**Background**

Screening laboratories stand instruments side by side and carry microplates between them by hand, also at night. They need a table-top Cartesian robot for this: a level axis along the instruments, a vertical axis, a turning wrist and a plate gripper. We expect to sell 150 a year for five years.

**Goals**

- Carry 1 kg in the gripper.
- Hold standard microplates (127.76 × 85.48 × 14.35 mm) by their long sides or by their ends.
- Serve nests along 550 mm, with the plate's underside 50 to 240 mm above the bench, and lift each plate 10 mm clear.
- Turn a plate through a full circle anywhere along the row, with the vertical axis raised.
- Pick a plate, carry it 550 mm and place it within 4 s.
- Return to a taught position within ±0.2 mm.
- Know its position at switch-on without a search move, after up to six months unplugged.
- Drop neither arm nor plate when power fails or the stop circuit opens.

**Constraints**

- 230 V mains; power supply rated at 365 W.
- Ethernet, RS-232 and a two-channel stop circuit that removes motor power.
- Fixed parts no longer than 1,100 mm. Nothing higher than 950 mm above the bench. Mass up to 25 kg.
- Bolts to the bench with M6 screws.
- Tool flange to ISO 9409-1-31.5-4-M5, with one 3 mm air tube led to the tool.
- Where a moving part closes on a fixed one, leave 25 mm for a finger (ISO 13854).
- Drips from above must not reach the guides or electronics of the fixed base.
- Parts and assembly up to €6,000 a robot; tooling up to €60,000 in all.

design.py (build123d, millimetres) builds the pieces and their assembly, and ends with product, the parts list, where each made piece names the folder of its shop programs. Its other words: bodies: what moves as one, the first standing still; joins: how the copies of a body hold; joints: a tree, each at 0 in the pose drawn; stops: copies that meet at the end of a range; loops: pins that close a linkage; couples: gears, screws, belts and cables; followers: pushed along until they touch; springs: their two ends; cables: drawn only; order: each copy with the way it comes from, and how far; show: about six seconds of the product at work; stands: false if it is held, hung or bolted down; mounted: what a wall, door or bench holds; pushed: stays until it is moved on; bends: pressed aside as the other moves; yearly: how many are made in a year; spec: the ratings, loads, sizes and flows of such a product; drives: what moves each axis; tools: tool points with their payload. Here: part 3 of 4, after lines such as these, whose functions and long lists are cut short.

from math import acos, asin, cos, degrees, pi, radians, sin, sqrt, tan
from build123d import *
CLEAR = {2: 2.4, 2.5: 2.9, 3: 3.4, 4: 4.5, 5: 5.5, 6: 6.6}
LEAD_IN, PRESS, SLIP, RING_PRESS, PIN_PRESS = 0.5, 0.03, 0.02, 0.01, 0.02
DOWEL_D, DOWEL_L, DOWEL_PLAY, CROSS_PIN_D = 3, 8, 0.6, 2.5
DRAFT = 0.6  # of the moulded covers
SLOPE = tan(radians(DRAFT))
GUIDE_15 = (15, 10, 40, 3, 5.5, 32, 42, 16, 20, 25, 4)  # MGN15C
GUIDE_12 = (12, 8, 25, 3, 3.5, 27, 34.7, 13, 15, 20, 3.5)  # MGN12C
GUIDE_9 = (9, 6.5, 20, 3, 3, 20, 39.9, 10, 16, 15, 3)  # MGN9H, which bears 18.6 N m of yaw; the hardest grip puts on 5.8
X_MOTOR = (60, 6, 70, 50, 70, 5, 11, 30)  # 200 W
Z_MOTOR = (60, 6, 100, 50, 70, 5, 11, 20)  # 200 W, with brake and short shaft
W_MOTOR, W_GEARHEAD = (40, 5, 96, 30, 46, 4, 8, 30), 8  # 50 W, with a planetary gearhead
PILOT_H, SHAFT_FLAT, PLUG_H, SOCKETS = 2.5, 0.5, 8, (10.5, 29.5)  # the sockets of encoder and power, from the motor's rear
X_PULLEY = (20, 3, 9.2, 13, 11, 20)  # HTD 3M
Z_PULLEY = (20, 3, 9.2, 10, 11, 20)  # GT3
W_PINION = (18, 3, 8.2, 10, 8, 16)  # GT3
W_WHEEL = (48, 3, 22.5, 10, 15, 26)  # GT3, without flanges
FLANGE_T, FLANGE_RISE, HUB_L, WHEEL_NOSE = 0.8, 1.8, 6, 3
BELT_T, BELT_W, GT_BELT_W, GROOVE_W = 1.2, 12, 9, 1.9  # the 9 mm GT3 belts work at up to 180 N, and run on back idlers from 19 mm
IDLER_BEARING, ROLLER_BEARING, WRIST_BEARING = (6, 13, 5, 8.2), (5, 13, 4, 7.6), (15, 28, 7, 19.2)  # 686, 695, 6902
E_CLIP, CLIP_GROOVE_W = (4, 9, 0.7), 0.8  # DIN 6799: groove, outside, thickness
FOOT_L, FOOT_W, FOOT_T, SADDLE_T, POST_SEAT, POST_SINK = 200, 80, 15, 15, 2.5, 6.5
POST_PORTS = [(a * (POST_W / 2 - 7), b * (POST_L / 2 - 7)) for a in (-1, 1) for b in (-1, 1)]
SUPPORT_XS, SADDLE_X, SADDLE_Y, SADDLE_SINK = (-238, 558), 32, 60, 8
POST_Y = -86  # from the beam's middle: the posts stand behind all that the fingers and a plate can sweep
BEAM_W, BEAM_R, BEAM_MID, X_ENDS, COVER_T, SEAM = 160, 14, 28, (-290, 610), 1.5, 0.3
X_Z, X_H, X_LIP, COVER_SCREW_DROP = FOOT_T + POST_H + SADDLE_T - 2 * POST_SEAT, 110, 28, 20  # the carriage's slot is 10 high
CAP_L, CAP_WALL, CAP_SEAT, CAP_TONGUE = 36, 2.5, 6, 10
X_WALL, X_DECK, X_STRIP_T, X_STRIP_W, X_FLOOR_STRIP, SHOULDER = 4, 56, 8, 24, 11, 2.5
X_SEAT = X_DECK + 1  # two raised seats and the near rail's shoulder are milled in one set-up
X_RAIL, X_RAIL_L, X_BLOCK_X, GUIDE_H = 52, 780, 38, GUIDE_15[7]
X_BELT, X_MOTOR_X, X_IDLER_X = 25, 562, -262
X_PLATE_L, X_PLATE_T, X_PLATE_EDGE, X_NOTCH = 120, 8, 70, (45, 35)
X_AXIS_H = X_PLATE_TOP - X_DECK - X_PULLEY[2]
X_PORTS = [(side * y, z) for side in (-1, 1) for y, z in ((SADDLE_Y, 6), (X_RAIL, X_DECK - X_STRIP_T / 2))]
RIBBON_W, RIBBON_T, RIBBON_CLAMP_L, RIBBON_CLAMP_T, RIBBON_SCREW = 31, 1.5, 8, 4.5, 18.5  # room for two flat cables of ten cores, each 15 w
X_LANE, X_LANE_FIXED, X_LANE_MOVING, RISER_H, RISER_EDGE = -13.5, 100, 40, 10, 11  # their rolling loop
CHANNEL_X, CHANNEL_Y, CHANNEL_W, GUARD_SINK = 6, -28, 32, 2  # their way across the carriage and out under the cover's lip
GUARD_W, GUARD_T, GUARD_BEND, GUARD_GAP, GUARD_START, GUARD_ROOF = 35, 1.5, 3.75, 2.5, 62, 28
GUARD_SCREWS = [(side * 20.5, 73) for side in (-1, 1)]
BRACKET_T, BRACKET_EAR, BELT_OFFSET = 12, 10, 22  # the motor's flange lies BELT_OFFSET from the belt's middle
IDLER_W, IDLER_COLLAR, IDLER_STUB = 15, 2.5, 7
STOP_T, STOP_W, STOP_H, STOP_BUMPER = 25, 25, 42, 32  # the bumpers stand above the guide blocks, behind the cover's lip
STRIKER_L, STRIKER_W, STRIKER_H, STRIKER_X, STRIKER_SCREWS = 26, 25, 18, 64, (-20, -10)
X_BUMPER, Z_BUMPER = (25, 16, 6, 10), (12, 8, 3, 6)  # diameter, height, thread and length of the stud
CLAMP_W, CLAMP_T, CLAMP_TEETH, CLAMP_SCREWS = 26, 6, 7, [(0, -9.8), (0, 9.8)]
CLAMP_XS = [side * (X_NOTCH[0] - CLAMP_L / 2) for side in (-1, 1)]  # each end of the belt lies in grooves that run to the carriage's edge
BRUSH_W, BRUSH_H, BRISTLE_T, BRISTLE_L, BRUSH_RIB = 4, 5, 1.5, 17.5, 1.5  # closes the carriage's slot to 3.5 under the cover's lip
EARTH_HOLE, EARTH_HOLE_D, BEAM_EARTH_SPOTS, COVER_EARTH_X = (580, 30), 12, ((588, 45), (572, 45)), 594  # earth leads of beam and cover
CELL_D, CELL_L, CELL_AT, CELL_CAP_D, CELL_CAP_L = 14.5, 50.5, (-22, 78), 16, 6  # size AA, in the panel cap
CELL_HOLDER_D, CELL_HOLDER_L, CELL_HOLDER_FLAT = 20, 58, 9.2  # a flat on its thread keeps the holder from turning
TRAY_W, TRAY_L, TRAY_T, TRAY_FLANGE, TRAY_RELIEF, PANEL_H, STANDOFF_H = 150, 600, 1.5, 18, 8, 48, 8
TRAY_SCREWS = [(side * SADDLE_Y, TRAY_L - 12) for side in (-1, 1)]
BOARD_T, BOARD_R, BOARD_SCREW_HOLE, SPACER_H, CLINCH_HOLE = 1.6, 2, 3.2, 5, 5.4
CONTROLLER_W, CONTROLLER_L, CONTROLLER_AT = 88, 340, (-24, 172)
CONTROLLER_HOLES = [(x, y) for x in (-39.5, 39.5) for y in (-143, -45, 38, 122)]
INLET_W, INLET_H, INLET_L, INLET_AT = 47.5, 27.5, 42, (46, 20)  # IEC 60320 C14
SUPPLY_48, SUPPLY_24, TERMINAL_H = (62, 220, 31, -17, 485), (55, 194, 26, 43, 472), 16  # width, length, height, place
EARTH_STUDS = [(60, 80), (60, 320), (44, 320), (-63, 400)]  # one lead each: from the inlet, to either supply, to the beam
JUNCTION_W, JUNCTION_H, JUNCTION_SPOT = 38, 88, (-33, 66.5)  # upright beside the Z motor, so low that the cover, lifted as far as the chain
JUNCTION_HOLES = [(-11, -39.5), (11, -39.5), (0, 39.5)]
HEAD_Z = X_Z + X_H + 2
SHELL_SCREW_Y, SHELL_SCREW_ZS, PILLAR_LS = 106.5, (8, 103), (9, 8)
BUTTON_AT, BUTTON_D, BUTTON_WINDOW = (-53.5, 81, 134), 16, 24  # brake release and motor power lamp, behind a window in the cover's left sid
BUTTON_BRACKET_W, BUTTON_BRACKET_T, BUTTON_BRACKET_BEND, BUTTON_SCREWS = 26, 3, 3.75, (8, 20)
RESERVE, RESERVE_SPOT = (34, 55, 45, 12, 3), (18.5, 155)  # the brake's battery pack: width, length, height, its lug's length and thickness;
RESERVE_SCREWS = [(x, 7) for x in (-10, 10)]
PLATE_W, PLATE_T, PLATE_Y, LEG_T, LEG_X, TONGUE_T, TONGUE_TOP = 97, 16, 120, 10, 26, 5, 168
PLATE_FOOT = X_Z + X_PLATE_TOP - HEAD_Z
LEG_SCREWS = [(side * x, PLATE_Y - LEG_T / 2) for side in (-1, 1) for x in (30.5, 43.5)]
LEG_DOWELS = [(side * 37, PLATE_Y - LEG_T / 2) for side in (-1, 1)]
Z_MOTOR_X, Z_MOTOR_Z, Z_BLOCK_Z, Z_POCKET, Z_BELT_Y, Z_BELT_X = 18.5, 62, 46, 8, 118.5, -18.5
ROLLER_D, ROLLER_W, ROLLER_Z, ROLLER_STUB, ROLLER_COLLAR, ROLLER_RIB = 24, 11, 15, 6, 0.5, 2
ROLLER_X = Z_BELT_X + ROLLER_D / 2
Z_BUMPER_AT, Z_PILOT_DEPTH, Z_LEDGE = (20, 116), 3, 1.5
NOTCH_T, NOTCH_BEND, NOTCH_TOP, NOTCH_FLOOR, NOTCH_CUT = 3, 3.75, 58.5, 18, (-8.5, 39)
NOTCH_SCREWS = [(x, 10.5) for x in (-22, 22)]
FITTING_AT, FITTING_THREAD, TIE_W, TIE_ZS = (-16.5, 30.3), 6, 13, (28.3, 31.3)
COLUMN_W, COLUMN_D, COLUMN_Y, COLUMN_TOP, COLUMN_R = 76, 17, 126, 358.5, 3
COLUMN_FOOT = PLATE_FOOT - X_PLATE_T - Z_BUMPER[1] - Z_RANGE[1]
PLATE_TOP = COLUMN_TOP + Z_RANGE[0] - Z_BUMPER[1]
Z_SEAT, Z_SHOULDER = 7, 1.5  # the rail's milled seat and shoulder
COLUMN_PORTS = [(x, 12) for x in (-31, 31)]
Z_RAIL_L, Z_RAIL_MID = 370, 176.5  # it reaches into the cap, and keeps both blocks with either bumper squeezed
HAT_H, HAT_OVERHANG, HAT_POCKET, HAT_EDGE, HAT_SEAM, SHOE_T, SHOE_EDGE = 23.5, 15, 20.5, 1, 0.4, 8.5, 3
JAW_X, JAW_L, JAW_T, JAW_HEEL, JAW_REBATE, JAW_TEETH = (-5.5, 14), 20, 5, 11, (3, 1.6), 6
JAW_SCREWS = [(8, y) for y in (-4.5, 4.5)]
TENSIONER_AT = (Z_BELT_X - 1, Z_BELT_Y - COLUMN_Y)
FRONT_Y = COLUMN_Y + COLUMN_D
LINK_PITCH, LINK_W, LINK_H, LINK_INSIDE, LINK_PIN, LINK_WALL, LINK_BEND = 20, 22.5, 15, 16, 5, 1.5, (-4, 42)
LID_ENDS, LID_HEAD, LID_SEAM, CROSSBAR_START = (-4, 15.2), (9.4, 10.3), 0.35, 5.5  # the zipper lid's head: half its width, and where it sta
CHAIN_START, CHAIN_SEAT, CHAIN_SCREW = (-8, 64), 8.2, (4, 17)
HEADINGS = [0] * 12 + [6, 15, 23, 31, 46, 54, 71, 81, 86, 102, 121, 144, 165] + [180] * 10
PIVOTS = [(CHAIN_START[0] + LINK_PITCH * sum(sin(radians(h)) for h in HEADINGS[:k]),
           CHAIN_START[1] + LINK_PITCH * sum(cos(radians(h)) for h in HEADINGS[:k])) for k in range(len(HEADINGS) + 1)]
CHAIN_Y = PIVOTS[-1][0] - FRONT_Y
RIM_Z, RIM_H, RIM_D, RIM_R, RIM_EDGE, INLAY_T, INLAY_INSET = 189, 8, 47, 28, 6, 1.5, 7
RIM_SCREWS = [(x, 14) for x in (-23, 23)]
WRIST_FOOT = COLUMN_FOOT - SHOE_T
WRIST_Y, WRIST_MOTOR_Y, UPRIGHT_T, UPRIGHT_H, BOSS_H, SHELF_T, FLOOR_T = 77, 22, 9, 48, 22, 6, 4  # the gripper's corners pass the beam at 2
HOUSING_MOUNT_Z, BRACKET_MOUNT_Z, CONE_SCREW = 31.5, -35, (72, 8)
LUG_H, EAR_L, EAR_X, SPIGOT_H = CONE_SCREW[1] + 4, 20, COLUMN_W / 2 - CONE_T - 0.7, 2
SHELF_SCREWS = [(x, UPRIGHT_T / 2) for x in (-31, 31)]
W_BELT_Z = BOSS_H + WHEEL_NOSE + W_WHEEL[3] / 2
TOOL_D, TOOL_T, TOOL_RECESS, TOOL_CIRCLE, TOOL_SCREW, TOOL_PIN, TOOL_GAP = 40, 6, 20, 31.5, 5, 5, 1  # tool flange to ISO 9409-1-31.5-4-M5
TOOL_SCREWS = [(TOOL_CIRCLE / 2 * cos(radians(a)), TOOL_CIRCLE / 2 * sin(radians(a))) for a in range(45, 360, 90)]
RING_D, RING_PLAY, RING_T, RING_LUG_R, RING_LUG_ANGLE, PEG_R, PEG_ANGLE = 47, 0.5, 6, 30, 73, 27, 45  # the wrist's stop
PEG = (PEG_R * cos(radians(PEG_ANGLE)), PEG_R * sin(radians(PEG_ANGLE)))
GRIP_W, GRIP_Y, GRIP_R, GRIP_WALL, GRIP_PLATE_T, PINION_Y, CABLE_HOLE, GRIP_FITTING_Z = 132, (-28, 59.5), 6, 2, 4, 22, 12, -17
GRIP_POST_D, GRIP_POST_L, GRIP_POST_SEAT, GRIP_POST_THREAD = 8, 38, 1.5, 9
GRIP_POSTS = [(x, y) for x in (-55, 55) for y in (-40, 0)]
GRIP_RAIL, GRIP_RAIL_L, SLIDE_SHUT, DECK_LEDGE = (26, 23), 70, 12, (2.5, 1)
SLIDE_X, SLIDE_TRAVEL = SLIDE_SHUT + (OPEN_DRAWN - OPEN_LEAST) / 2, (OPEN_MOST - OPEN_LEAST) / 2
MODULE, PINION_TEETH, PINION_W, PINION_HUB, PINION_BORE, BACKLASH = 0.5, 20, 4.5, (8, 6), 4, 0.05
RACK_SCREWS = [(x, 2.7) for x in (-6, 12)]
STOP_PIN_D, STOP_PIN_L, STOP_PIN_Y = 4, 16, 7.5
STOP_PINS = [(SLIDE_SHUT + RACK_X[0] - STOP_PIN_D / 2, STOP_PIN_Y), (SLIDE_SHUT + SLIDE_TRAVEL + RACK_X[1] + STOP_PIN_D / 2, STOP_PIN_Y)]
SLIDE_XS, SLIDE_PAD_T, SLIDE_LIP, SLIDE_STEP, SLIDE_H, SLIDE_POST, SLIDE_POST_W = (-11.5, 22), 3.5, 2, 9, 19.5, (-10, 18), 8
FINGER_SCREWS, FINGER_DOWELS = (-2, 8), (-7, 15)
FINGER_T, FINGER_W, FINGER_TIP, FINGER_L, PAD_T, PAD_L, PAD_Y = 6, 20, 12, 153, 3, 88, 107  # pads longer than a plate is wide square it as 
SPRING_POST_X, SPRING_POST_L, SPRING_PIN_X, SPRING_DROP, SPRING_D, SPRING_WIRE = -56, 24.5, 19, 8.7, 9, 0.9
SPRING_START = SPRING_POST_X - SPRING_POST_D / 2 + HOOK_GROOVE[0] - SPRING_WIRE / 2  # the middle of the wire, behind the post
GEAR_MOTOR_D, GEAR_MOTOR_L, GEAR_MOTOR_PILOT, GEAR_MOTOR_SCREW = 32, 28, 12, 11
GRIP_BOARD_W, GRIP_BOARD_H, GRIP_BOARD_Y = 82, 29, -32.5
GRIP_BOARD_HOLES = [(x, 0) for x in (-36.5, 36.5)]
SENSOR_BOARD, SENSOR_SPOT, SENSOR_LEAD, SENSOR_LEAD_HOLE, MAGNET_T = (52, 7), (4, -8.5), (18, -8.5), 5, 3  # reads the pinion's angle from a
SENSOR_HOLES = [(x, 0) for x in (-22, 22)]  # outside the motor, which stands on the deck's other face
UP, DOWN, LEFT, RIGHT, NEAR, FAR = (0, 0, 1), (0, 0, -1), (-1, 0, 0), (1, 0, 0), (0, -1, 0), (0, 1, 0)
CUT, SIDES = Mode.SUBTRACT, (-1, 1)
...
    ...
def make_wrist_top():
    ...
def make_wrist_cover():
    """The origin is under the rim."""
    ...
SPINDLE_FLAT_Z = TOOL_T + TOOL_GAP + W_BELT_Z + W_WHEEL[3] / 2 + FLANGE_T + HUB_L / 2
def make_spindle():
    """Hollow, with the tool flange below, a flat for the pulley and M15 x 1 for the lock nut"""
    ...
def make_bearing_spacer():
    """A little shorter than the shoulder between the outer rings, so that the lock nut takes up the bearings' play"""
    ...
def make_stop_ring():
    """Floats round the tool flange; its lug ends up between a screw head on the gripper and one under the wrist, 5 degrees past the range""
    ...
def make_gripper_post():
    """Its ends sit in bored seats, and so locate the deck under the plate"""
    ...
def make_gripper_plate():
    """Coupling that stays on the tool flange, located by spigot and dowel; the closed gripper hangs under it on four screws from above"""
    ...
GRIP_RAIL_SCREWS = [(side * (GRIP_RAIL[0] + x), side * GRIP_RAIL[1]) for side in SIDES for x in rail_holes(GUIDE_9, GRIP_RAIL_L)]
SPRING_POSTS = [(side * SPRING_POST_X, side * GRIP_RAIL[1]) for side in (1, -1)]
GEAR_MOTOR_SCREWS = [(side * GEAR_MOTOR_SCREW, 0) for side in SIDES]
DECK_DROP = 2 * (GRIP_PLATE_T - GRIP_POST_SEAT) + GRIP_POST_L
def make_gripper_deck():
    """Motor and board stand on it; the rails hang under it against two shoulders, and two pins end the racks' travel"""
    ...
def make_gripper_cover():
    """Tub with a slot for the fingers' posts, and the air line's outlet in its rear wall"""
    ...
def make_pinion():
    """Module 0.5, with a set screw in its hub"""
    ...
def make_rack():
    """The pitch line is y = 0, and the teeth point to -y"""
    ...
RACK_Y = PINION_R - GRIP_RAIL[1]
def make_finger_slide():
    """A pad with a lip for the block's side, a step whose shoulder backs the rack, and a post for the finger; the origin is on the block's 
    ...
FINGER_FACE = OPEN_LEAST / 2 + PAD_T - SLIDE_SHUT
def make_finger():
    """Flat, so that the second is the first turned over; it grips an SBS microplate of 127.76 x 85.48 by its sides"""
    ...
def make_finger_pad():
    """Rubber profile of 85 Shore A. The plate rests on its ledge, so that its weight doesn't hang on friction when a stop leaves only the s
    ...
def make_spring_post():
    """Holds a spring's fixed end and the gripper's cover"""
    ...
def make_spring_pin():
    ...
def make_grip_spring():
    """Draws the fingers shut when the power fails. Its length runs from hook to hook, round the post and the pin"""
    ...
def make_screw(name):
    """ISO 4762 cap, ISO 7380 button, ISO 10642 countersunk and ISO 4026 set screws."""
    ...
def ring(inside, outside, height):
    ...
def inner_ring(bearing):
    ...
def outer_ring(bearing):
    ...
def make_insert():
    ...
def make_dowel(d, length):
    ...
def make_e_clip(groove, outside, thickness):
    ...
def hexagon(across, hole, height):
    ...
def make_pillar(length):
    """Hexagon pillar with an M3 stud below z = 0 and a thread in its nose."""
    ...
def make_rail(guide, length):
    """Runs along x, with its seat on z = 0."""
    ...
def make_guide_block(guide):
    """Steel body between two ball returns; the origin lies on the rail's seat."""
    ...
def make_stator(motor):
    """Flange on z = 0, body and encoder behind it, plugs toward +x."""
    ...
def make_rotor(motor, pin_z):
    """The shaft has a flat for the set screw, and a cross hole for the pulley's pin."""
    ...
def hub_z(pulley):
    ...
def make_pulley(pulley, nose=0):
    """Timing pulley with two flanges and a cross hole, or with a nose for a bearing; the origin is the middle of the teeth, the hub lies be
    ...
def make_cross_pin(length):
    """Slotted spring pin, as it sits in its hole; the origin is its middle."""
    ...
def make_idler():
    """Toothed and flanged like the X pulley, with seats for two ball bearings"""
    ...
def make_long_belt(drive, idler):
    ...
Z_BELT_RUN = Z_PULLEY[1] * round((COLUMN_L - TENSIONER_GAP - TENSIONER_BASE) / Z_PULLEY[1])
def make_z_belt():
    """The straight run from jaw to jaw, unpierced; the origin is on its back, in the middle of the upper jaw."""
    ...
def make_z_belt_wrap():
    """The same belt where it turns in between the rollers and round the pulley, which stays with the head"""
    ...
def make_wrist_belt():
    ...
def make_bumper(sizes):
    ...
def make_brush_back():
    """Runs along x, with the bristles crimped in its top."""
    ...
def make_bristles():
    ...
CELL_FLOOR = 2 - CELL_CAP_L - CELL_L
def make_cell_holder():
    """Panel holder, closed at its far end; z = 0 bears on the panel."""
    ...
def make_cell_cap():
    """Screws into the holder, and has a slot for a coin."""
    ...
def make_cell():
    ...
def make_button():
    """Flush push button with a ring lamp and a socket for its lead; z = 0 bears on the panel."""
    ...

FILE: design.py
def make_brake_reserve():
    """Battery pack in a case that hangs by its lug; the origin is the top of the case's back."""
    width, length, height, lug_l, lug_t = RESERVE
    with BuildPart() as pack:
        block(-width / 2, width / 2, -length, 0, 0, height)
        block(-width / 2, width / 2, 0, lug_l, 0, lug_t)
        holes(at(0, RESERVE_SCREWS), UP, CLEAR[3], lug_t)
    return pack.part


def make_clinch_nut():
    with BuildPart() as nut:
        turned((2, -0.9), (CLINCH_HOLE / 2, -0.9), (CLINCH_HOLE / 2, 0), (3.95, 0), (3.95, 2), (2, 2))
    return nut.part


def link_plates(x0, x1, r, pivot, end):
    """A pair of side plates, round about a pivot and square at their other end."""
    for side in SIDES:
        rods([(side * x0, 0, pivot)], (side, 0, 0), 2 * r, x1 - x0)
        block(side * x0, side * x1, -r, r, pivot, end)


LINK_OUTER, LINK_INNER = (LINK_W / 2 - LINK_WALL, LINK_W / 2, LINK_H / 2), (LINK_INSIDE / 2, LINK_W / 2 - LINK_WALL - 0.1, LINK_H / 2 - 0.4)
LINK_NECK = LINK_H / 2 + 0.2


def link_eyes(end):
    link_plates(*LINK_OUTER, 0, end)
    holes([(-LINK_W / 2, 0, 0)], RIGHT, LINK_PIN + 0.2, LINK_W)


def link_pins(pivot, end):
    link_plates(*LINK_INNER, pivot, end)
    for side in SIDES:
        rods([(side * LINK_INSIDE / 2, 0, pivot)], (side, 0, 0), LINK_PIN, (LINK_W - LINK_INSIDE) / 2 - 0.3)


def make_chain_link():
    """Runs along z from its eyes to its pins; the crossbar lies toward +y, the zipper lid toward -y."""
    half, inside, lid, (foot, top), (head, neck) = LINK_H / 2, LINK_INSIDE / 2, LINK_WALL - LINK_H / 2, LID_ENDS, LID_HEAD
    body, face = inside - LID_SEAM, Plane.XZ.offset(half)
    with BuildPart() as link:
        for side in SIDES:  # catches, in which the lid snaps
            block(side * inside, side * LINK_OUTER[0], -half, lid, 0.7, LINK_NECK)
        holes([(-LINK_W / 2, 0, 0)], RIGHT, 2 * LINK_INNER[2] + 0.3, LINK_W)
        link_eyes(LINK_PITCH - LINK_NECK)
        link_pins(LINK_PITCH, LINK_NECK)
        for side in SIDES:
            block(side * inside, side * LINK_W / 2, -half, half, LINK_NECK, LINK_PITCH - LINK_NECK)
        block(0.1 - inside, inside - 0.1, half - LINK_WALL, half, CROSSBAR_START, top)
        block(-inside, inside, half - LINK_WALL, half, LINK_NECK, top)
        holes([(0, half, LINK_PITCH / 2)], NEAR, 1.2, 0.3)
        block(-inside, inside, -half, lid, LINK_NECK, LINK_PITCH - LINK_NECK)
        with BuildSketch(face):  # seam round the lid
            outline(*both_sides((inside, LINK_NECK), (inside, neck - LID_SEAM), (head + LID_SEAM, neck - LID_SEAM), (head + LID_SEAM, LINK_PITCH - LINK_NECK)))
        extrude(amount=-1, mode=CUT)
        with BuildSketch(face):
            outline(*both_sides((body, foot, 0.4), (body, neck), (head, neck), (head, top, 0.4)))
        extrude(amount=-LINK_WALL)
        block(-1.5, 1.5, lid, lid + 1.2, top - 2, top)  # the strap that zips it to the next lid
        block(-1.5, 1.5, lid + 0.5, lid + 1.2, top, LINK_PITCH - 1.5)
        with BuildSketch(face):  # the I-shaped recess
            rect(-1.7, 1.7, foot + 3, neck + 1)
            rect(-3.6, 3.6, neck, top - 1, 1)
        extrude(amount=0.3 - LINK_WALL, mode=CUT)
        with BuildSketch(face.offset(-0.3)):  # the strap's hammer head lies in the recess
            outline(*both_sides((1.3, neck - 4), (1.3, neck + 0.3), (3.1, neck + 0.3), (3.1, top - 1.6, 0.6)))
        extrude(amount=-1)
        with BuildSketch(face):  # slot at the foot of the I
            rect(-3.5, 3.5, foot + 2.8, foot + 3.9, 0.3)
        extrude(amount=-LINK_WALL, mode=CUT)
        holes([(side * 5, -half, foot + 1.7) for side in SIDES], FAR, 1.8, 0.1)
    return link.part


TIE_SPANS = [CHAIN_START[1] - z for z in TIE_ZS]


def chain_end(way):
    """Two sloping cheeks on a base with countersunk holes, and a tongue for the cable ties."""
    near, far, inside, floor = way * (LINK_NECK + 0.8), way * (CHAIN_SCREW[1] + 6), LINK_INSIDE / 2, CHAIN_SEAT - 2.7
    for side in SIDES:
        with BuildSketch(Plane.YZ.offset(side * inside), mode=Mode.PRIVATE) as cheek:
            outline((CHAIN_SEAT, near), (-LINK_H / 2, near, 0.5), (-LINK_H / 2, near + way * 2.5, 2), (0, far, 1), (CHAIN_SEAT, far))
        extrude(cheek.sketch, amount=LINK_W / 2 - inside, dir=(side, 0, 0))
    block(-inside, inside, floor, CHAIN_SEAT, way * (CHAIN_SCREW[1] - 6), far)
    countersunk([(side * CHAIN_SCREW[0], floor, way * CHAIN_SCREW[1]) for side in SIDES], FAR, 3, 3)
    with BuildSketch(Plane.XZ.offset(-floor), mode=Mode.PRIVATE) as tongue:
        outer, inner = way * (TIE_SPANS[0] + 1.5), way * (TIE_SPANS[1] - 1.5)
        outline(*both_sides((8, outer + way * 1.3), (8, outer), (TIE_W / 2, outer), (TIE_W / 2, inner), (7, inner), (7, far - way * 2)))
    extrude(tongue.sketch, amount=2.5)


def make_chain_fixed_end():
    with BuildPart() as end:
        link_pins(0, -LINK_NECK - 1)
        chain_end(-1)
    return end.part


def make_chain_moving_end():
    with BuildPart() as end:
        link_eyes(LINK_NECK + 1)
        chain_end(1)
    return end.part


def make_cable_tie():
    with BuildPart() as tie:
        with BuildSketch():
            for more, mode in ((0.9, Mode.ADD), (0, CUT)):
                outline(*both_sides((TIE_W / 2 + more, -3 - more, 1.8 + more), (TIE_W / 2 + more, CHAIN_SEAT - 2.7 + more, more)), mode=mode)
        extrude(amount=1.1, both=True)
        block(TIE_W / 2 + 0.2, TIE_W / 2 + 4.4, -3.4, 0.8, -1.45, 1.45)
    return tie.part


def make_cable_bush(hole, wall):
    """Pushed in up to its flange at z = 0; four barbed fingers catch behind the wall."""
    r = hole / 2
    with BuildPart() as bush:
        turned((r - 0.8, wall + 0.9), (r - 0.2, wall + 0.9), (r + 0.35, wall + 0.1), (r - 0.02, wall + 0.1), (r - 0.02, 0), (r + 1, 0), (r + 1, -1.5, 0.5), (r - 0.8, -1.5, 1))
        with Locations((0, 0, 0.5)), PolarLocations(0, 2, 0, 180):
            Box(2 * hole, 1, 2 * wall, align=STANDING, mode=CUT)
    return bush.part


def make_air_fitting():
    """Push-in bulkhead union for 3 mm tube; z = 0 bears on the back of the plate."""
    with BuildPart() as fitting:
        with Locations((0, 0, -3)):
            add(hexagon(8, 3, 3))
        turned((1.5, -13), (2.3, -13), (2.3, -11), (3, -11), (3, 7.5), (2.6, 7.5), (2.6, 8.5, 0.3), (1.9, 8.5), (1.9, 6), (2.3, 6), (2.3, 5), (1.5, 5))
    return fitting.part


def make_fitting_collet():
    """The union's black release ring, whose barbs keep it in."""
    with BuildPart() as collet:
        turned((1.5, 5), (2, 5), (2.3, 6), (1.9, 6), (1.9, 8.8), (2.1, 8.8), (2.1, 9.5), (1.7, 9.5), (1.5, 9.3))
    return collet.part


def make_supply(supply):
    """Enclosed supply with its terminals on a step at the near end."""
    width, length, height = supply[:3]
    with BuildPart() as part:
        block(-width / 2, width / 2, -length / 2, length / 2, 0, height)
        block(3 - width / 2, width / 2 - 3, -length / 2, 12 - length / 2, TERMINAL_H, height, CUT)
        holes(at(0, supply_screws(supply)), UP, 3, 5.5)
    return part.part


def make_inlet():
    """Snap-in mains inlet with switch, fuse and filter; the panel's outer face is y = 0."""
    w, h = INLET_W / 2 - 0.15, INLET_H / 2 - 0.15
    with BuildPart() as inlet:
        with BuildSketch(Plane.XZ):
            RectangleRounded(2 * w, 2 * h, 1)
        extrude(amount=-INLET_L)
        block(-w - 1.2, w + 1.2, -2, 0, -h - 1, h + 1)
        block(-10, 10, TRAY_T + 0.05, TRAY_T + 3, -h - 0.6, h + 0.6)
        block(-21, 3, -2, 14, -8, 8, CUT)
        for x, z in ((-16, -2), (-9, 2), (-2, -2)):
            block(x - 1, x + 1, 2, 14, z - 2, z + 2)
        block(9, 20, -5, 0, -8, 8)
    return inlet.part


def make_stud():
    with BuildPart() as stud:
        rods([(0, 0, 0)], UP, 4, 12)
    return stud.part


def make_earth_lug():
    with BuildPart() as lug:
        with BuildSketch():
            Circle(4)
            rect(-2, 2, 0, 11)
            Circle(2.15, mode=CUT)
        extrude(amount=0.8)
        rods([(0, 7, 1.8)], FAR, 3.6, 7)
    return lug.part


def make_lock_nut():
    with BuildPart() as nut:
        add(ring(15, 25, 5))
        with PolarLocations(12.5, 4):
            Box(4, 4, 10, mode=CUT)
    return nut.part


def make_gear_motor():
    with BuildPart() as motor:
        rods([(0, 0, 0)], UP, GEAR_MOTOR_D, GEAR_MOTOR_L)
        rods([(0, 0, 0)], DOWN, GEAR_MOTOR_PILOT - SLIP, 2)
        holes([(0, 0, -2)], UP, PINION_BORE + 0.04, 12)
        holes([(0, 0, 4)], UP, 16.4, 3.1)
        holes(at(0, GEAR_MOTOR_SCREWS), UP, 2.5, 5)
    return motor.part


def make_gear_motor_shaft():
    with BuildPart() as shaft:
        rods([(0, 0, 9.5)], DOWN, PINION_BORE - SLIP, 26)
        rods([(0, 0, 4.05)], UP, 16, 3)
        block(PINION_BORE / 2 - SHAFT_FLAT, 3, -3, 3, -17, -3, CUT)
    return shaft.part


# ---- Places ----

ALONG_Y, FLIP, SHAFT_FAR = Rot(0, 0, 90), Rot(180, 0, 0), Rot(-90, 0, 0)
HALF_TURNS = (Rot(0, 0, 0), Rot(0, 0, 180))
X_AT, HEAD_AT = Pos(0, BEAM_MID, X_Z), Pos(0, 0, HEAD_Z)
FEET = [Pos(x, BEAM_MID + POST_Y, 0) for x in SUPPORT_XS]
SADDLES = [X_AT * Pos(x, POST_Y, 0) * FLIP for x in SUPPORT_XS]
CAPS = [X_AT * Pos(end, 0, 0) * Rot(0, 0, turn) for end, turn in zip(X_ENDS, (90, -90))]
TRAY_AT = X_AT * Pos(X_ENDS[0], 0, X_FLOOR_STRIP) * Rot(0, 0, -90)
EARTHS = [TRAY_AT * Pos(*spot, 0) * HALF_TURNS[k == 0] for k, spot in enumerate(EARTH_STUDS)] + [X_AT * Pos(COVER_EARTH_X, BEAM_W / 2, X_H - COVER_SCREW_DROP) * Rot(90, 0, 0) * ALONG_Y]
BEAM_EARTHS = [X_AT * Pos(*spot, X_SEAT) for spot in BEAM_EARTH_SPOTS]
EARTH_WASHERS = [stud * Pos(0, 0, TRAY_T) for stud in EARTHS] + BEAM_EARTHS  # under the lugs, where they bite into bare metal
LUGS = [washer * Pos(0, 0, 0.5) for washer in EARTH_WASHERS]
CONTROLLER_PLACE = TRAY_AT * Pos(*CONTROLLER_AT, STANDOFF_H)
X_DRIVE, X_RETURN = (X_AT * Pos(x, X_BELT - BELT_OFFSET, X_DECK) for x in (X_MOTOR_X, X_IDLER_X))
X_MOTOR_AT = X_DRIVE * Pos(0, 0, X_AXIS_H) * SHAFT_FAR * ALONG_Y
IDLER_AT = X_RETURN * Pos(0, BELT_OFFSET, X_AXIS_H) * SHAFT_FAR
IDLER_BEARINGS = [IDLER_AT * Pos(0, 0, z) for z in (-IDLER_W / 2, IDLER_W / 2 - IDLER_BEARING[2])]
STOPS = [X_AT * Pos(x, X_RAIL, X_SEAT) * turn for x, turn in zip(X_STOPS, HALF_TURNS)]
X_PLATE_AT = X_AT * Pos(0, 0, X_SEAT + GUIDE_H)
CLAMPS = [X_PLATE_AT * Pos(x, X_BELT, X_PLATE_T) for x in CLAMP_XS]
STRIKERS = [X_PLATE_AT * Pos(side * STRIKER_X, X_RAIL, X_PLATE_T) * HALF_TURNS[side < 0] for side in SIDES]
BRUSH_AT = X_AT * Pos(sum(X_ENDS) / 2, (BEAM_W - BRUSH_W) / 2 - X_WALL, X_DECK)
CELL_PLACE = CAPS[0] * seat((CELL_AT[0], CAP_L, CELL_AT[1]), FAR)
RIBBON_CLAMPS = [X_AT * Pos(X_LANE_FIXED, X_LANE, X_DECK), X_PLATE_AT * Pos(X_LANE_MOVING, X_LANE, X_PLATE_T + RISER_H)]
GUARD_AT = X_PLATE_AT * Pos(CHANNEL_X, 0, X_PLATE_T - GUARD_SINK)
Z_PLATE_AT = HEAD_AT * Pos(0, PLATE_Y, Z_MOTOR_Z)
Z_DRIVE = Z_PLATE_AT * Pos(Z_MOTOR_X, -PLATE_T, 0)
Z_MOTOR_AT = Z_DRIVE * SHAFT_FAR * Rot(0, 0, 180)
ROLLERS = [Z_PLATE_AT * Pos(ROLLER_X, -Z_POCKET, side * ROLLER_Z) * SHAFT_FAR for side in SIDES]
ROLLER_BEARINGS = [roller * Pos(0, 0, ROLLER_COLLAR + k * (ROLLER_BEARING[2] + ROLLER_RIB)) for roller in ROLLERS for k in (0, 1)]
JUNCTION_AT = HEAD_AT * Pos(JUNCTION_SPOT[0], PLATE_Y - PLATE_T - SPACER_H, JUNCTION_SPOT[1]) * Rot(90, 0, 0)
NOTCH_AT = HEAD_AT * Pos(0, NOTCH_Y, NOTCH_FLOOR)
BUTTON_PLACE = HEAD_AT * seat(BUTTON_AT, LEFT)
BUTTON_BRACKET_AT = HEAD_AT * Plane((0, PLATE_Y - PLATE_T, BUTTON_AT[2]), x_dir=UP, z_dir=NEAR).location
RESERVE_AT = HEAD_AT * Plane((RESERVE_SPOT[0], PLATE_Y - PLATE_T, RESERVE_SPOT[1]), x_dir=RIGHT, z_dir=NEAR).location
COLUMN_AT, SHOE_AT = HEAD_AT * Pos(0, COLUMN_Y, COLUMN_TOP), HEAD_AT * Pos(0, COLUMN_Y, COLUMN_FOOT)
TENSION_AT = SHOE_AT * Pos(*TENSIONER_AT, 0)
Z_BELT_AT = HEAD_AT * Pos(Z_BELT_X, Z_BELT_Y, COLUMN_TOP + JAW_L / 2)
BELT_ENDS = [Z_BELT_AT * Plane((0, 0, -z), x_dir=FAR, z_dir=RIGHT).location for z in (0, Z_BELT_RUN)]
Z_GUIDE = HEAD_AT * Plane((0, COLUMN_Y + Z_SEAT, 0), x_dir=UP, z_dir=NEAR).location
WRIST_AT, RIM_AT = HEAD_AT * Pos(0, FRONT_Y, WRIST_FOOT), HEAD_AT * Pos(0, FRONT_Y, RIM_Z)
W_MOTOR_AT = WRIST_AT * Pos(0, WRIST_MOTOR_Y, UPRIGHT_H + SHELF_T) * FLIP * Rot(0, 0, -90)
LINKS = [HEAD_AT * Pos(0, y, z) * Rot(-h, 0, 0) for (y, z), h in zip(PIVOTS, HEADINGS + HEADINGS[-1:])]
TOOL_AT = WRIST_AT * Pos(0, WRIST_Y, -TOOL_GAP - TOOL_T)
FITTINGS = [HEAD_AT * Pos(FITTING_AT[0], NOTCH_Y + NOTCH_T, FITTING_AT[1]) * Rot(90, 0, 0), TOOL_AT * Pos(0, GRIP_Y[0] + GRIP_WALL - GRIP_FITTING_Z * SLOPE, GRIP_FITTING_Z) * Rot(90 + DRAFT, 0, 0)]
FITTING_WASHERS = [place * Pos(0, 0, wall) for place, wall in zip(FITTINGS, (NOTCH_T, GRIP_WALL))]
DECK_AT = TOOL_AT * Pos(0, PINION_Y, -DECK_DROP)
GRIP_BOARD_AT = DECK_AT * Pos(0, GRIP_BOARD_Y, GRIP_PLATE_T + SPACER_H)
SENSOR_AT = DECK_AT * Pos(*SENSOR_SPOT, 0) * FLIP
PINION_AT = DECK_AT * Pos(0, 0, -GUIDE_9[7])
SLIDES = [DECK_AT * turn * Pos(SLIDE_X, GRIP_RAIL[1], -GUIDE_9[7]) for turn in HALF_TURNS]
FINGERS = [DECK_AT * Rot(0, turn, 0) * Pos(SLIDE_X, 0, side * (GUIDE_9[7] + SLIDE_H + FINGER_T / 2)) for turn, side in zip((0, 180), SIDES)]
PADS = [DECK_AT * Pos(0, PAD_Y, -GUIDE_9[7] - SLIDE_H - FINGER_T / 2) * turn * Pos(SLIDE_X + FINGER_FACE, 0, 0) * Rot(90, 0, 0) for turn in HALF_TURNS]
SPRINGS = [DECK_AT * turn * Plane((SPRING_START, GRIP_RAIL[1], -GUIDE_9[7] - SPRING_DROP), x_dir=FAR, z_dir=RIGHT).location for turn in HALF_TURNS]
Z_OFFSET, W_OFFSET = Z_BELT_Y - PLATE_Y + PLATE_T, UPRIGHT_H + SHELF_T - W_BELT_Z
PULLEYS = {"x": (X_PULLEY, X_MOTOR_AT * Pos(0, 0, BELT_OFFSET)), "z": (Z_PULLEY, Z_MOTOR_AT * Pos(0, 0, Z_OFFSET)),
           "wrist": (W_PINION, W_MOTOR_AT * Pos(0, 0, W_OFFSET)), "spindle": (W_WHEEL, WRIST_AT * Pos(0, WRIST_Y, W_BELT_Z) * FLIP)}
CROSS_PINS = {name: place * seat((0, 0, hub_z(pulley)), FAR) for name, (pulley, place) in PULLEYS.items() if name != "spindle"}


def seats(places, points, way):
    """Seats of fasteners whose heads look along a way, on each of the places."""
    return [place * seat(p, way) for place in (places if isinstance(places, list) else [places]) for p in points]


def either_side(places, x, spots):
    return [s for side in SIDES for s in seats(places, [(side * x, y, z) for y, z in spots], (side, 0, 0))]


def cover_screws(inset=0):
    return either_side(CAPS, BEAM_W / 2 - inset, [(-CAP_TONGUE / 2, X_H - COVER_SCREW_DROP)])


def flange_screws(place, motor, height):
    return seats(place, [(x, -motor[1], height + z) for x, z in motor_bolts(motor)], NEAR)


def set_screw(name):
    pulley, place = PULLEYS[name]
    return seats(place, [(pulley[4] / 2 - SHAFT_FLAT + 4, 0, hub_z(pulley))], RIGHT)


def chain_screws(place, way):
    return seats(place, [(side * CHAIN_SCREW[0], CHAIN_SEAT - 2.7, way * CHAIN_SCREW[1]) for side in SIDES], NEAR)


# Every screw, by what it fastens: its size, the body that it rides on, and its seats. All but the earth's get threadlocker, as the lock nut does
SCREWS = {
    "saddles": ("ISO4762 M6x20", "base", seats(SADDLES, at(POST_SINK, POST_PORTS), DOWN)),
    "beam": ("ISO4762 M6x16", "base", seats(SADDLES, at(SADDLE_T - SADDLE_SINK, SADDLE_SCREWS, 0, POST_Y), UP)),
    "feet": ("ISO4762 M6x20", "base", seats(FEET, at(POST_SINK, POST_PORTS), DOWN)),
    "x rails": ("ISO4762 M3x14", "base", seats(X_AT, at(X_SEAT + GUIDE_15[4], X_RAIL_SCREWS), UP)),
    "x stops": ("ISO4762 M5x50", "base", seats(X_AT, at(X_SEAT + STOP_H, X_STOP_SCREWS), UP)),
    "beam earth": ("ISO4762 M4x10", "base", seats(BEAM_EARTHS, [(0, 0, 1.3)], UP)),
    "x pulley": ("ISO4026 M3x4", "x rotor", set_screw("x")),
    "x motor": ("ISO4762 M5x16", "base", flange_screws(X_DRIVE, X_MOTOR, X_AXIS_H)),
    "x brackets": ("ISO4762 M4x16", "base", seats(X_AT, at(X_DECK + BRACKET_EAR, X_FITTINGS), UP)),
    "deck ribbon": ("ISO7380 M3x8", "base", seats(RIBBON_CLAMPS[0], at(RIBBON_CLAMP_T, RIBBON_SCREWS), UP)),
    "supplies": ("ISO7380 M3x6", "base", seats(TRAY_AT, [p for s in (SUPPLY_48, SUPPLY_24) for p in at(0, supply_screws(s), *s[3:])], DOWN)),
    "controller": ("ISO7380 M3x6", "base", seats(CONTROLLER_PLACE, at(BOARD_T, CONTROLLER_HOLES), UP)),
    "tray": ("ISO4762 M4x16", "base", seats(TRAY_AT, at(-X_FLOOR_STRIP, TRAY_SCREWS), DOWN)),
    "panel cap": ("ISO4762 M4x16", "base", seats(CAPS[0], [(x, CAP_SEAT, z) for x, z in X_PORTS], FAR)),
    "end cap": ("ISO4762 M4x16", "base", seats(CAPS[1], [(x, CAP_SEAT, z) for x, z in X_PORTS], FAR)),
    "x cover": ("ISO7380 M3x6", "base", cover_screws()),
    "x carriage": ("ISO4762 M3x8", "head", seats(X_PLATE_AT, at(X_PLATE_T - BLOCK_SINK, X_BLOCK_SCREWS), UP)),
    "strikers": ("ISO4762 M5x25", "head", seats(STRIKERS, [(x, 0, STRIKER_H) for x in STRIKER_SCREWS], UP)),
    "x belt": ("ISO4762 M3x12", "head", seats(CLAMPS, at(CLAMP_T, CLAMP_SCREWS), UP)),
    "carriage ribbon": ("ISO4762 M3x20", "head", seats(RIBBON_CLAMPS[1], at(RIBBON_CLAMP_T, RIBBON_SCREWS), UP)),
    "cable guard": ("ISO7380 M3x6", "head", seats(GUARD_AT, at(GUARD_T, GUARD_SCREWS), UP)),
    "z plate": ("ISO4762 M4x16", "head", seats(HEAD_AT, at(PLATE_FOOT - X_PLATE_T, LEG_SCREWS), DOWN)),
    "z blocks": ("ISO4762 M3x16", "head", seats(Z_PLATE_AT, [(x, Z_BLOCK_SINK - PLATE_T, z) for x, z in Z_BLOCK_SCREWS], NEAR)),
    "z pulley": ("ISO4026 M3x4", "z rotor", set_screw("z")),
    "z motor": ("ISO4762 M5x12", "head", flange_screws(Z_DRIVE, Z_MOTOR, 0)),
    "z board": ("ISO7380 M3x12", "head", seats(JUNCTION_AT, at(BOARD_T, JUNCTION_HOLES), UP)),
    "button bracket": ("ISO7380 M3x8", "head", seats(BUTTON_BRACKET_AT, [(0, y, BUTTON_BRACKET_T) for y in BUTTON_SCREWS], UP)),
    "brake reserve": ("ISO7380 M3x8", "head", seats(RESERVE_AT, at(RESERVE[4], RESERVE_SCREWS), UP)),
    "notch plate": ("ISO4762 M3x8", "head", seats(HEAD_AT, [(x, PLATE_Y - PLATE_T - NOTCH_T, z) for x, z in NOTCH_SCREWS], NEAR)),
    "carriage cover": ("ISO7380 M3x8", "head", [s for z in SHELL_SCREW_ZS for s in either_side(HEAD_AT, shell_side(z), [(SHELL_SCREW_Y, z)])]),
    "fixed end": ("ISO10642 M3x6", "head", chain_screws(LINKS[0], -1)),
    "z rail": ("ISO4762 M3x8", "column", seats(COLUMN_AT, [(0, Z_SEAT - GUIDE_12[4], z) for z in Z_RAIL_SCREWS], NEAR)),
    "column cap": ("ISO4762 M3x25", "column", seats(COLUMN_AT, at(HAT_H - HAT_SINK, COLUMN_PORTS), UP)),
    "upper jaw": ("ISO4762 M3x20", "column", seats(COLUMN_AT, [(BLOCK_SINK - COLUMN_W / 2, y, z) for y, z in ANCHOR_SCREWS], LEFT)),
    "lower jaw": ("ISO10642 M3x10", "column", seats(BELT_ENDS[1], at(-BELT_T - JAW_T, JAW_SCREWS), DOWN)),
    "column foot": ("ISO4762 M3x12", "column", seats(SHOE_AT, at(BLOCK_SINK - SHOE_T, COLUMN_PORTS), DOWN)),
    "belt tension": ("ISO4762 M4x20", "column", seats(TENSION_AT, [(0, 0, TENSIONER_SINK - SHOE_T)], DOWN)),
    "wrist housing": ("ISO4762 M3x14", "column", seats(WRIST_AT, mount_screws(UPRIGHT_T, HOUSING_MOUNT_Z), FAR)),

    "wrist pinion": ("ISO4026 M3x4", "wrist rotor", set_screw("wrist")),
    "wrist motor": ("ISO4762 M4x10", "column", seats(WRIST_AT, at(UPRIGHT_H + SHELF_T + W_MOTOR[1], motor_bolts(W_MOTOR), 0, WRIST_MOTOR_Y), UP)),
    "motor plate": ("ISO4762 M4x14", "column", seats(WRIST_AT, at(UPRIGHT_H + SHELF_T, SHELF_SCREWS), UP)),
    "wrist bracket": ("ISO4762 M3x14", "column", seats(RIM_AT, mount_screws(CHAIN_Y - CHAIN_SEAT, BRACKET_MOUNT_Z), FAR)),
    "rim": ("ISO4762 M3x8", "column", seats(RIM_AT, at(RIM_H - RIM_SINK, RIM_SCREWS), UP)),
    "moving end": ("ISO10642 M3x6", "column", chain_screws(LINKS[-1], 1)),
    "wrist cover": ("ISO7380 M3x8", "column", either_side(WRIST_AT, COLUMN_W / 2 - CONE_SCREW[0] * SLOPE, [CONE_SCREW])),
    "wrist peg": ("ISO4762 M3x4", "column", seats(WRIST_AT, at(0, [PEG], 0, WRIST_Y), DOWN)),
    "gripper peg": ("ISO4762 M3x4", "gripper", seats(TOOL_AT, at(0, [PEG]), UP)),
    "wrist wheel": ("ISO4026 M3x4", "gripper", set_screw("spindle")),
    "tool flange": ("ISO4762 M5x10", "gripper", seats(TOOL_AT, at(-GRIP_PLATE_T, TOOL_SCREWS), DOWN)),
    "gear motor": ("ISO4762 M2.5x8", "gripper", seats(DECK_AT, at(0, GEAR_MOTOR_SCREWS), DOWN)),
    "finger rails": ("ISO4762 M3x6", "gripper", seats(DECK_AT, at(-GUIDE_9[4], GRIP_RAIL_SCREWS), DOWN)),
    "spring posts": ("ISO7380 M3x10", "gripper", seats(DECK_AT, at(GRIP_PLATE_T, SPRING_POSTS), UP)),
    "gripper board": ("ISO7380 M3x10", "gripper", seats(GRIP_BOARD_AT, at(BOARD_T, GRIP_BOARD_HOLES), UP)),
    "sensor board": ("ISO7380 M3x6", "gripper", seats(SENSOR_AT, at(BOARD_T, SENSOR_HOLES), UP)),
    "deck posts": ("ISO7380 M3x10", "gripper", seats(DECK_AT, at(0, GRIP_POSTS), DOWN)),
    "plate posts": ("ISO7380 M3x10", "gripper", seats(DECK_AT, at(DECK_DROP, GRIP_POSTS), UP)),
    "gripper cover": ("ISO7380 M3x8", "gripper", seats(DECK_AT, at(-SPRING_POST_L - GRIP_WALL, SPRING_POSTS), DOWN)),
    "pinion": ("ISO4026 M2x2.5", "grip rotor", seats(PINION_AT, [(PINION_BORE / 2 - SHAFT_FLAT + 2.5, 0, PINION_HUB[1] / 2)], RIGHT)),
}
for side, slide in zip(("right", "left"), SLIDES):
    SCREWS[f"{side} rack"] = ("ISO4762 M2x8", f"{side} finger", seats(slide, at(-SLIDE_STEP, RACK_SCREWS, 0, RACK_Y), DOWN))
    SCREWS[f"{side} slide"] = ("ISO4762 M3x6", f"{side} finger", seats(slide, at(-SLIDE_PAD_T, block_holes(GUIDE_9)), DOWN))
    SCREWS[f"{side} finger"] = ("ISO7380 M4x12", f"{side} finger", seats(slide, [(x, -GRIP_RAIL[1], -SLIDE_H - FINGER_T) for x in FINGER_SCREWS], DOWN))


# Dowels, by the piece that they are pressed into: the body that they ride on, and the places of their ends
DOWELS = {
    "Z plate-1": ("head", seats(HEAD_AT, at(PLATE_FOOT - DOWEL_L / 2, LEG_DOWELS), UP)),
    "Column-1": ("column", seats(COLUMN_AT, [p for z in MOUNT_ZS for p in mount_dowels(COLUMN_D - DOWEL_L / 2, z)], FAR)),
    **{f"Finger slide-{n}": (f"{side} finger", seats(slide, [(x, -GRIP_RAIL[1], -SLIDE_H - DOWEL_L / 2) for x in FINGER_DOWELS], UP)) for n, side, slide in zip((1, 2), ("right", "left"), SLIDES)},
}


def copies_of(part, places):
    return [place * part for place in places]


def screws(size):
    return copies_of(make_screw(size), [place for kind, _, places in SCREWS.values() if kind == size for place in places])


if __name__ == "__main__":
    assembly = Compound(children=[
        X_AT * make_x_beam(),  # X beam-1
        *copies_of(make_foot(), FEET),  # Foot
        *copies_of(make_post(), [foot * Pos(0, 0, FOOT_T - POST_SEAT) for foot in FEET]),  # Post
        *copies_of(make_saddle(), SADDLES),  # Saddle
        X_AT * Pos(sum(X_ENDS) / 2, 0, X_H) * make_x_cover(),  # X cover-1
        CAPS[0] * make_panel_cap(),  # Panel cap-1
        CELL_PLACE * make_cell_holder(),  # Cell holder-1
        CELL_PLACE * Pos(0, 0, -CAP_WALL - 3) * hexagon(24, CELL_HOLDER_D, 3),  # Holder nut-1
        CELL_PLACE * Pos(0, 0, CELL_FLOOR) * make_cell(),  # Backup cell-1
        CELL_PLACE * Pos(0, 0, 2) * make_cell_cap(),  # Cell cap-1
        CAPS[1] * make_end_cap(),  # End cap-1
        BRUSH_AT * make_brush_back(),  # Brush back-1
        BRUSH_AT * make_bristles(),  # Bristles-1
        *copies_of(make_insert(), cover_screws(COVER_T)),  # Insert
        TRAY_AT * make_electronics_tray(),  # Electronics tray-1
        *copies_of(ring(3, 4.2, STANDOFF_H), seats(TRAY_AT, at(0, CONTROLLER_HOLES, *CONTROLLER_AT), UP)),  # Standoff
        CONTROLLER_PLACE * make_controller_board(),  # Controller board-1
        TRAY_AT * Pos(*SUPPLY_48[3:], TRAY_T) * make_supply(SUPPLY_48),  # Motor supply-1
        TRAY_AT * Pos(*SUPPLY_24[3:], TRAY_T) * make_supply(SUPPLY_24),  # Logic supply-1
        TRAY_AT * Pos(INLET_AT[0], -TRAY_T, INLET_AT[1]) * make_inlet(),  # Mains inlet-1
        *copies_of(make_stud(), EARTHS),  # Earth stud
        *copies_of(make_earth_lug(), LUGS),  # Earth lug
        *copies_of(ring(4.3, 8, 0.5), EARTH_WASHERS),  # Toothed washer
        *copies_of(hexagon(7, 4, 3.2), [lug * Pos(0, 0, 0.8) for lug in LUGS[:len(EARTHS)]] + [TENSION_AT]),  # Nut
        *copies_of(make_clinch_nut(), seats(TRAY_AT, at(TRAY_T, TRAY_SCREWS), UP)),  # Clinch nut
        X_AT * Pos(*EARTH_HOLE, X_DECK) * FLIP * make_cable_bush(EARTH_HOLE_D, X_WALL),  # Deck bush-1
        *copies_of(make_rail(GUIDE_15, X_RAIL_L), [X_AT * Pos(X_RAIL_MID, side * X_RAIL, X_SEAT) for side in SIDES]),  # X rail
        *copies_of(make_guide_block(GUIDE_15), [X_AT * Pos(x, y, X_SEAT) for x, y in X_BLOCKS]),  # Block 15
        *copies_of(make_stop_block(), STOPS),  # Stop block
        *copies_of(make_bumper(X_BUMPER), seats(STOPS, [(STOP_T / 2, 0, STOP_BUMPER)], RIGHT)),  # X bumper
        *copies_of(make_bumper(Z_BUMPER), seats(HEAD_AT, [(*Z_BUMPER_AT, PLATE_TOP)], UP) + seats(HEAD_AT, [(*Z_BUMPER_AT, PLATE_FOOT - X_PLATE_T)], DOWN)),  # Bumper
        X_DRIVE * Pos(0, 0, X_AXIS_H) * Rot(90, 0, 0) * make_motor_bracket(),  # Motor bracket-1
        X_MOTOR_AT * make_stator(X_MOTOR),  # X motor-1
        X_MOTOR_AT * make_rotor(X_MOTOR, BELT_OFFSET + hub_z(X_PULLEY)),  # X rotor-1
        PULLEYS["x"][1] * make_pulley(X_PULLEY),  # X pulley-1
        *copies_of(make_cross_pin(X_PULLEY[5]), [CROSS_PINS["x"], CROSS_PINS["z"]]),  # Pulley pin
        X_RETURN * make_idler_holder(),  # Idler holder-1
        IDLER_AT * make_idler(),  # Idler-1
        IDLER_AT * Pos(0, 0, -IDLER_W / 2 - IDLER_COLLAR) * make_idler_axle(),  # Idler axle-1
        *copies_of(inner_ring(IDLER_BEARING), IDLER_BEARINGS),  # Idler bearing inner
        *copies_of(outer_ring(IDLER_BEARING), IDLER_BEARINGS),  # Idler bearing outer
        *copies_of(make_e_clip(*E_CLIP), [IDLER_AT * Pos(0, 0, IDLER_W / 2 + 0.05)] + [roller * Pos(0, 0, ROLLER_AXLE[3] + ROLLER_AXLE[5] + 0.05) for roller in ROLLERS]),  # E-clip
        X_AT * Pos(0, X_BELT, X_DECK + X_AXIS_H) * make_long_belt(X_MOTOR_X, X_IDLER_X),  # X belt-1
        X_PLATE_AT * make_x_carriage(),  # X carriage-1
        *copies_of(make_striker(), STRIKERS),  # Striker
        *copies_of(make_belt_clamp(), CLAMPS),  # Belt clamp
        *copies_of(make_ribbon_clamp(), RIBBON_CLAMPS),  # Ribbon clamp
        RIBBON_CLAMPS[1] * Pos(0, 0, -RISER_H) * make_ribbon_riser(),  # Ribbon riser-1
        GUARD_AT * make_cable_guard(),  # Cable guard-1
        *copies_of(make_dowel(DOWEL_D, DOWEL_L), [place for _, places in DOWELS.values() for place in places]),  # Dowel
        JUNCTION_AT * make_junction_board(),  # Junction board-1
        *copies_of(ring(3.2, 6, SPACER_H), seats(JUNCTION_AT, at(-SPACER_H, JUNCTION_HOLES), UP) + seats(GRIP_BOARD_AT, at(-SPACER_H, GRIP_BOARD_HOLES), UP)),  # Spacer
        Z_PLATE_AT * make_z_plate(),  # Z plate-1
        Z_MOTOR_AT * make_stator(Z_MOTOR),  # Z motor-1
        Z_MOTOR_AT * make_rotor(Z_MOTOR, Z_OFFSET + hub_z(Z_PULLEY)),  # Z rotor-1
        PULLEYS["z"][1] * make_pulley(Z_PULLEY),  # Z pulley-1
        *copies_of(make_roller_axle(), ROLLERS),  # Roller axle
        *copies_of(make_roller(), ROLLER_BEARINGS[::2]),  # Roller
        *copies_of(inner_ring(ROLLER_BEARING), ROLLER_BEARINGS),  # Roller inner
        *copies_of(outer_ring(ROLLER_BEARING), ROLLER_BEARINGS),  # Roller outer
        *copies_of(make_guide_block(GUIDE_12), [Z_GUIDE * Pos(Z_MOTOR_Z + side * Z_BLOCK_Z, 0, 0) for side in SIDES]),  # Block 12
        HEAD_AT * Pos(0, Z_BELT_Y, Z_MOTOR_Z) * make_z_belt_wrap(),  # Z belt wrap-1
        NOTCH_AT * make_notch_plate(),  # Notch plate-1
        *copies_of(make_air_fitting(), FITTINGS),  # Air fitting
        *copies_of(make_fitting_collet(), FITTINGS),  # Fitting collet
        *copies_of(ring(FITTING_THREAD + 0.2, 11, 0.8), FITTING_WASHERS),  # Fitting washer
        *copies_of(hexagon(8, FITTING_THREAD, 2.5), [washer * Pos(0, 0, 0.8) * Rot(0, 0, 15) for washer in FITTING_WASHERS]),  # Fitting nut
        *copies_of(make_pillar(PILLAR_LS[0]), either_side(HEAD_AT, PLATE_W / 2, [(SHELL_SCREW_Y, SHELL_SCREW_ZS[0])])),  # Lower pillar
        *copies_of(make_pillar(PILLAR_LS[1]), either_side(HEAD_AT, PLATE_W / 2, [(SHELL_SCREW_Y, SHELL_SCREW_ZS[1])])),  # Upper pillar
        HEAD_AT * make_carriage_cover(),  # Carriage cover-1
        BUTTON_BRACKET_AT * make_button_bracket(),  # Button bracket-1
        BUTTON_PLACE * make_button(),  # Brake button-1
        BUTTON_PLACE * Pos(0, 0, -BUTTON_BRACKET_T - 3) * hexagon(19, BUTTON_D, 3),  # Button nut-1
        RESERVE_AT * make_brake_reserve(),  # Brake reserve-1
        LINKS[0] * make_chain_fixed_end(),  # Chain fixed end-1
        *copies_of(make_chain_link(), LINKS[:-1]),  # Chain link
        LINKS[-1] * make_chain_moving_end(),  # Chain moving end-1
        *copies_of(make_cable_tie(), [end * Pos(0, 0, way * z) for end, way in zip((LINKS[0], LINKS[-1]), SIDES) for z in TIE_SPANS]),  # Cable tie
        COLUMN_AT * make_column(),  # Column-1
        Z_GUIDE * Pos(Z_RAIL_MID, 0, 0) * make_rail(GUIDE_12, Z_RAIL_L),  # Z rail-1
        COLUMN_AT * make_column_cap(),  # Column cap-1
        SHOE_AT * make_column_foot(),  # Column foot-1
        Z_BELT_AT * make_z_belt(),  # Z belt-1
        *copies_of(make_belt_jaw(), [end * Pos(0, 0, -BELT_T) for end in BELT_ENDS]),  # Belt jaw
        BELT_ENDS[0] * make_belt_anchor(),  # Belt anchor-1
        BELT_ENDS[1] * make_belt_tensioner(),  # Belt tensioner-1
        WRIST_AT * make_wrist_housing(),  # Wrist housing-1
        *copies_of(inner_ring(WRIST_BEARING), [WRIST_AT * Pos(0, WRIST_Y, z) for z in (0, BOSS_H - WRIST_BEARING[2])]),  # Wrist bearing inner
        *copies_of(outer_ring(WRIST_BEARING), [WRIST_AT * Pos(0, WRIST_Y, z) for z in (0, BOSS_H - WRIST_BEARING[2])]),  # Wrist bearing outer
        WRIST_AT * Pos(0, WRIST_Y, WRIST_BEARING[2]) * make_bearing_spacer(),  # Bearing spacer-1
        WRIST_AT * Pos(0, 0, UPRIGHT_H) * make_wrist_motor_plate(),  # Wrist motor plate-1
        W_MOTOR_AT * make_stator(W_MOTOR),  # Wrist motor-1
        W_MOTOR_AT * make_rotor(W_MOTOR, W_OFFSET + hub_z(W_PINION)),  # Wrist rotor-1
        PULLEYS["wrist"][1] * make_pulley(W_PINION),  # Wrist pinion-1
        CROSS_PINS["wrist"] * make_cross_pin(W_PINION[5]),  # Pinion pin-1
        PULLEYS["spindle"][1] * make_pulley(W_WHEEL, WHEEL_NOSE),  # Wrist wheel-1
        WRIST_AT * Pos(0, WRIST_Y, W_BELT_Z) * make_wrist_belt(),  # Wrist belt-1
        TOOL_AT * make_spindle(),  # Spindle-1
        TOOL_AT * Pos(0, 0, SPINDLE_FLAT_Z + HUB_L / 2) * make_lock_nut(),  # Lock nut-1
        RIM_AT * make_wrist_bracket(),  # Wrist bracket-1
        RIM_AT * make_wrist_rim(),  # Wrist rim-1
        RIM_AT * Pos(0, 0, RIM_H - INLAY_T) * make_wrist_top(),  # Wrist top-1
        RIM_AT * make_wrist_cover(),  # Wrist cover-1
        TOOL_AT * Rot(0, 0, PEG_ANGLE) * make_stop_ring(),  # Stop ring-1
        TOOL_AT * make_gripper_plate(),  # Gripper plate-1
        TOOL_AT * Pos(0, -TOOL_CIRCLE / 2, -GRIP_PLATE_T) * make_dowel(TOOL_PIN, DOWEL_L),  # Flange dowel-1
        TOOL_AT * Pos(0, 0, -GRIP_PLATE_T) * make_cable_bush(CABLE_HOLE, GRIP_PLATE_T + SPIGOT_H),  # Cable bush-1
        *copies_of(make_gripper_post(), seats(DECK_AT, at(GRIP_PLATE_T - GRIP_POST_SEAT, GRIP_POSTS), UP)),  # Gripper post
        DECK_AT * make_gripper_deck(),  # Gripper deck-1

        *copies_of(make_dowel(STOP_PIN_D, STOP_PIN_L), seats(DECK_AT, at(GRIP_PLATE_T, STOP_PINS), DOWN)),  # Stop pin
        GRIP_BOARD_AT * make_gripper_board(),  # Gripper board-1
        SENSOR_AT * make_sensor_board(),  # Sensor board-1
        DECK_AT * Pos(0, 0, GRIP_PLATE_T) * make_gear_motor(),  # Gripper motor-1
        DECK_AT * Pos(0, 0, GRIP_PLATE_T) * make_gear_motor_shaft(),  # Gripper motor shaft-1
        PINION_AT * make_pinion(),  # Pinion-1
        PINION_AT * Pos(0, 0, PINION_HUB[1]) * ring(PINION_BORE, PINION_HUB[0], MAGNET_T),  # Pinion magnet-1
        *copies_of(make_rail(GUIDE_9, GRIP_RAIL_L), [DECK_AT * turn * Pos(*GRIP_RAIL, 0) * FLIP for turn in HALF_TURNS]),  # Finger rail
        *copies_of(make_guide_block(GUIDE_9), [slide * Pos(0, 0, GUIDE_9[7]) * FLIP for slide in SLIDES]),  # Block 9
        *copies_of(make_finger_slide(), SLIDES),  # Finger slide
        *copies_of(make_rack(), [slide * Pos(0, RACK_Y, 0) for slide in SLIDES]),  # Rack
        *copies_of(make_spring_pin(), [slide * Pos(SPRING_PIN_X, 0, -SLIDE_PAD_T) for slide in SLIDES]),  # Spring pin
        *copies_of(make_spring_post(), [DECK_AT * Pos(x, y, 0) for x, y in SPRING_POSTS]),  # Spring post
        *copies_of(make_grip_spring(), SPRINGS),  # Grip spring
        TOOL_AT * make_gripper_cover(),  # Gripper cover-1
        *copies_of(make_finger(), FINGERS),  # Finger
        *copies_of(make_finger_pad(), PADS),  # Finger pad
        *screws("ISO10642 M3x6"),  # Sunk screw M3x6
        *screws("ISO10642 M3x10"),  # Sunk screw M3x10
        *screws("ISO4026 M2x2.5"),  # Set screw M2x2.5
        *screws("ISO4026 M3x4"),  # Set screw M3x4
        *screws("ISO4762 M2x8"),  # Cap screw M2x8
        *screws("ISO4762 M2.5x8"),  # Cap screw M2.5x8
        *screws("ISO4762 M3x4"),  # Cap screw M3x4
        *screws("ISO4762 M3x6"),  # Cap screw M3x6
        *screws("ISO4762 M3x8"),  # Cap screw M3x8
        *screws("ISO4762 M3x12"),  # Cap screw M3x12
        *screws("ISO4762 M3x14"),  # Cap screw M3x14
        *screws("ISO4762 M3x16"),  # Cap screw M3x16
        *screws("ISO4762 M3x20"),  # Cap screw M3x20
        *screws("ISO4762 M3x25"),  # Cap screw M3x25
        *screws("ISO4762 M4x10"),  # Cap screw M4x10
        *screws("ISO4762 M4x14"),  # Cap screw M4x14
        *screws("ISO4762 M4x16"),  # Cap screw M4x16
        *screws("ISO4762 M4x20"),  # Cap screw M4x20
        *screws("ISO4762 M5x10"),  # Cap screw M5x10
        *screws("ISO4762 M5x12"),  # Cap screw M5x12
        *screws("ISO4762 M5x16"),  # Cap screw M5x16
        *screws("ISO4762 M5x25"),  # Cap screw M5x25
        *screws("ISO4762 M5x50"),  # Cap screw M5x50
        *screws("ISO4762 M6x16"),  # Cap screw M6x16
        *screws("ISO4762 M6x20"),  # Cap screw M6x20
        *screws("ISO7380 M3x6"),  # Button screw M3x6
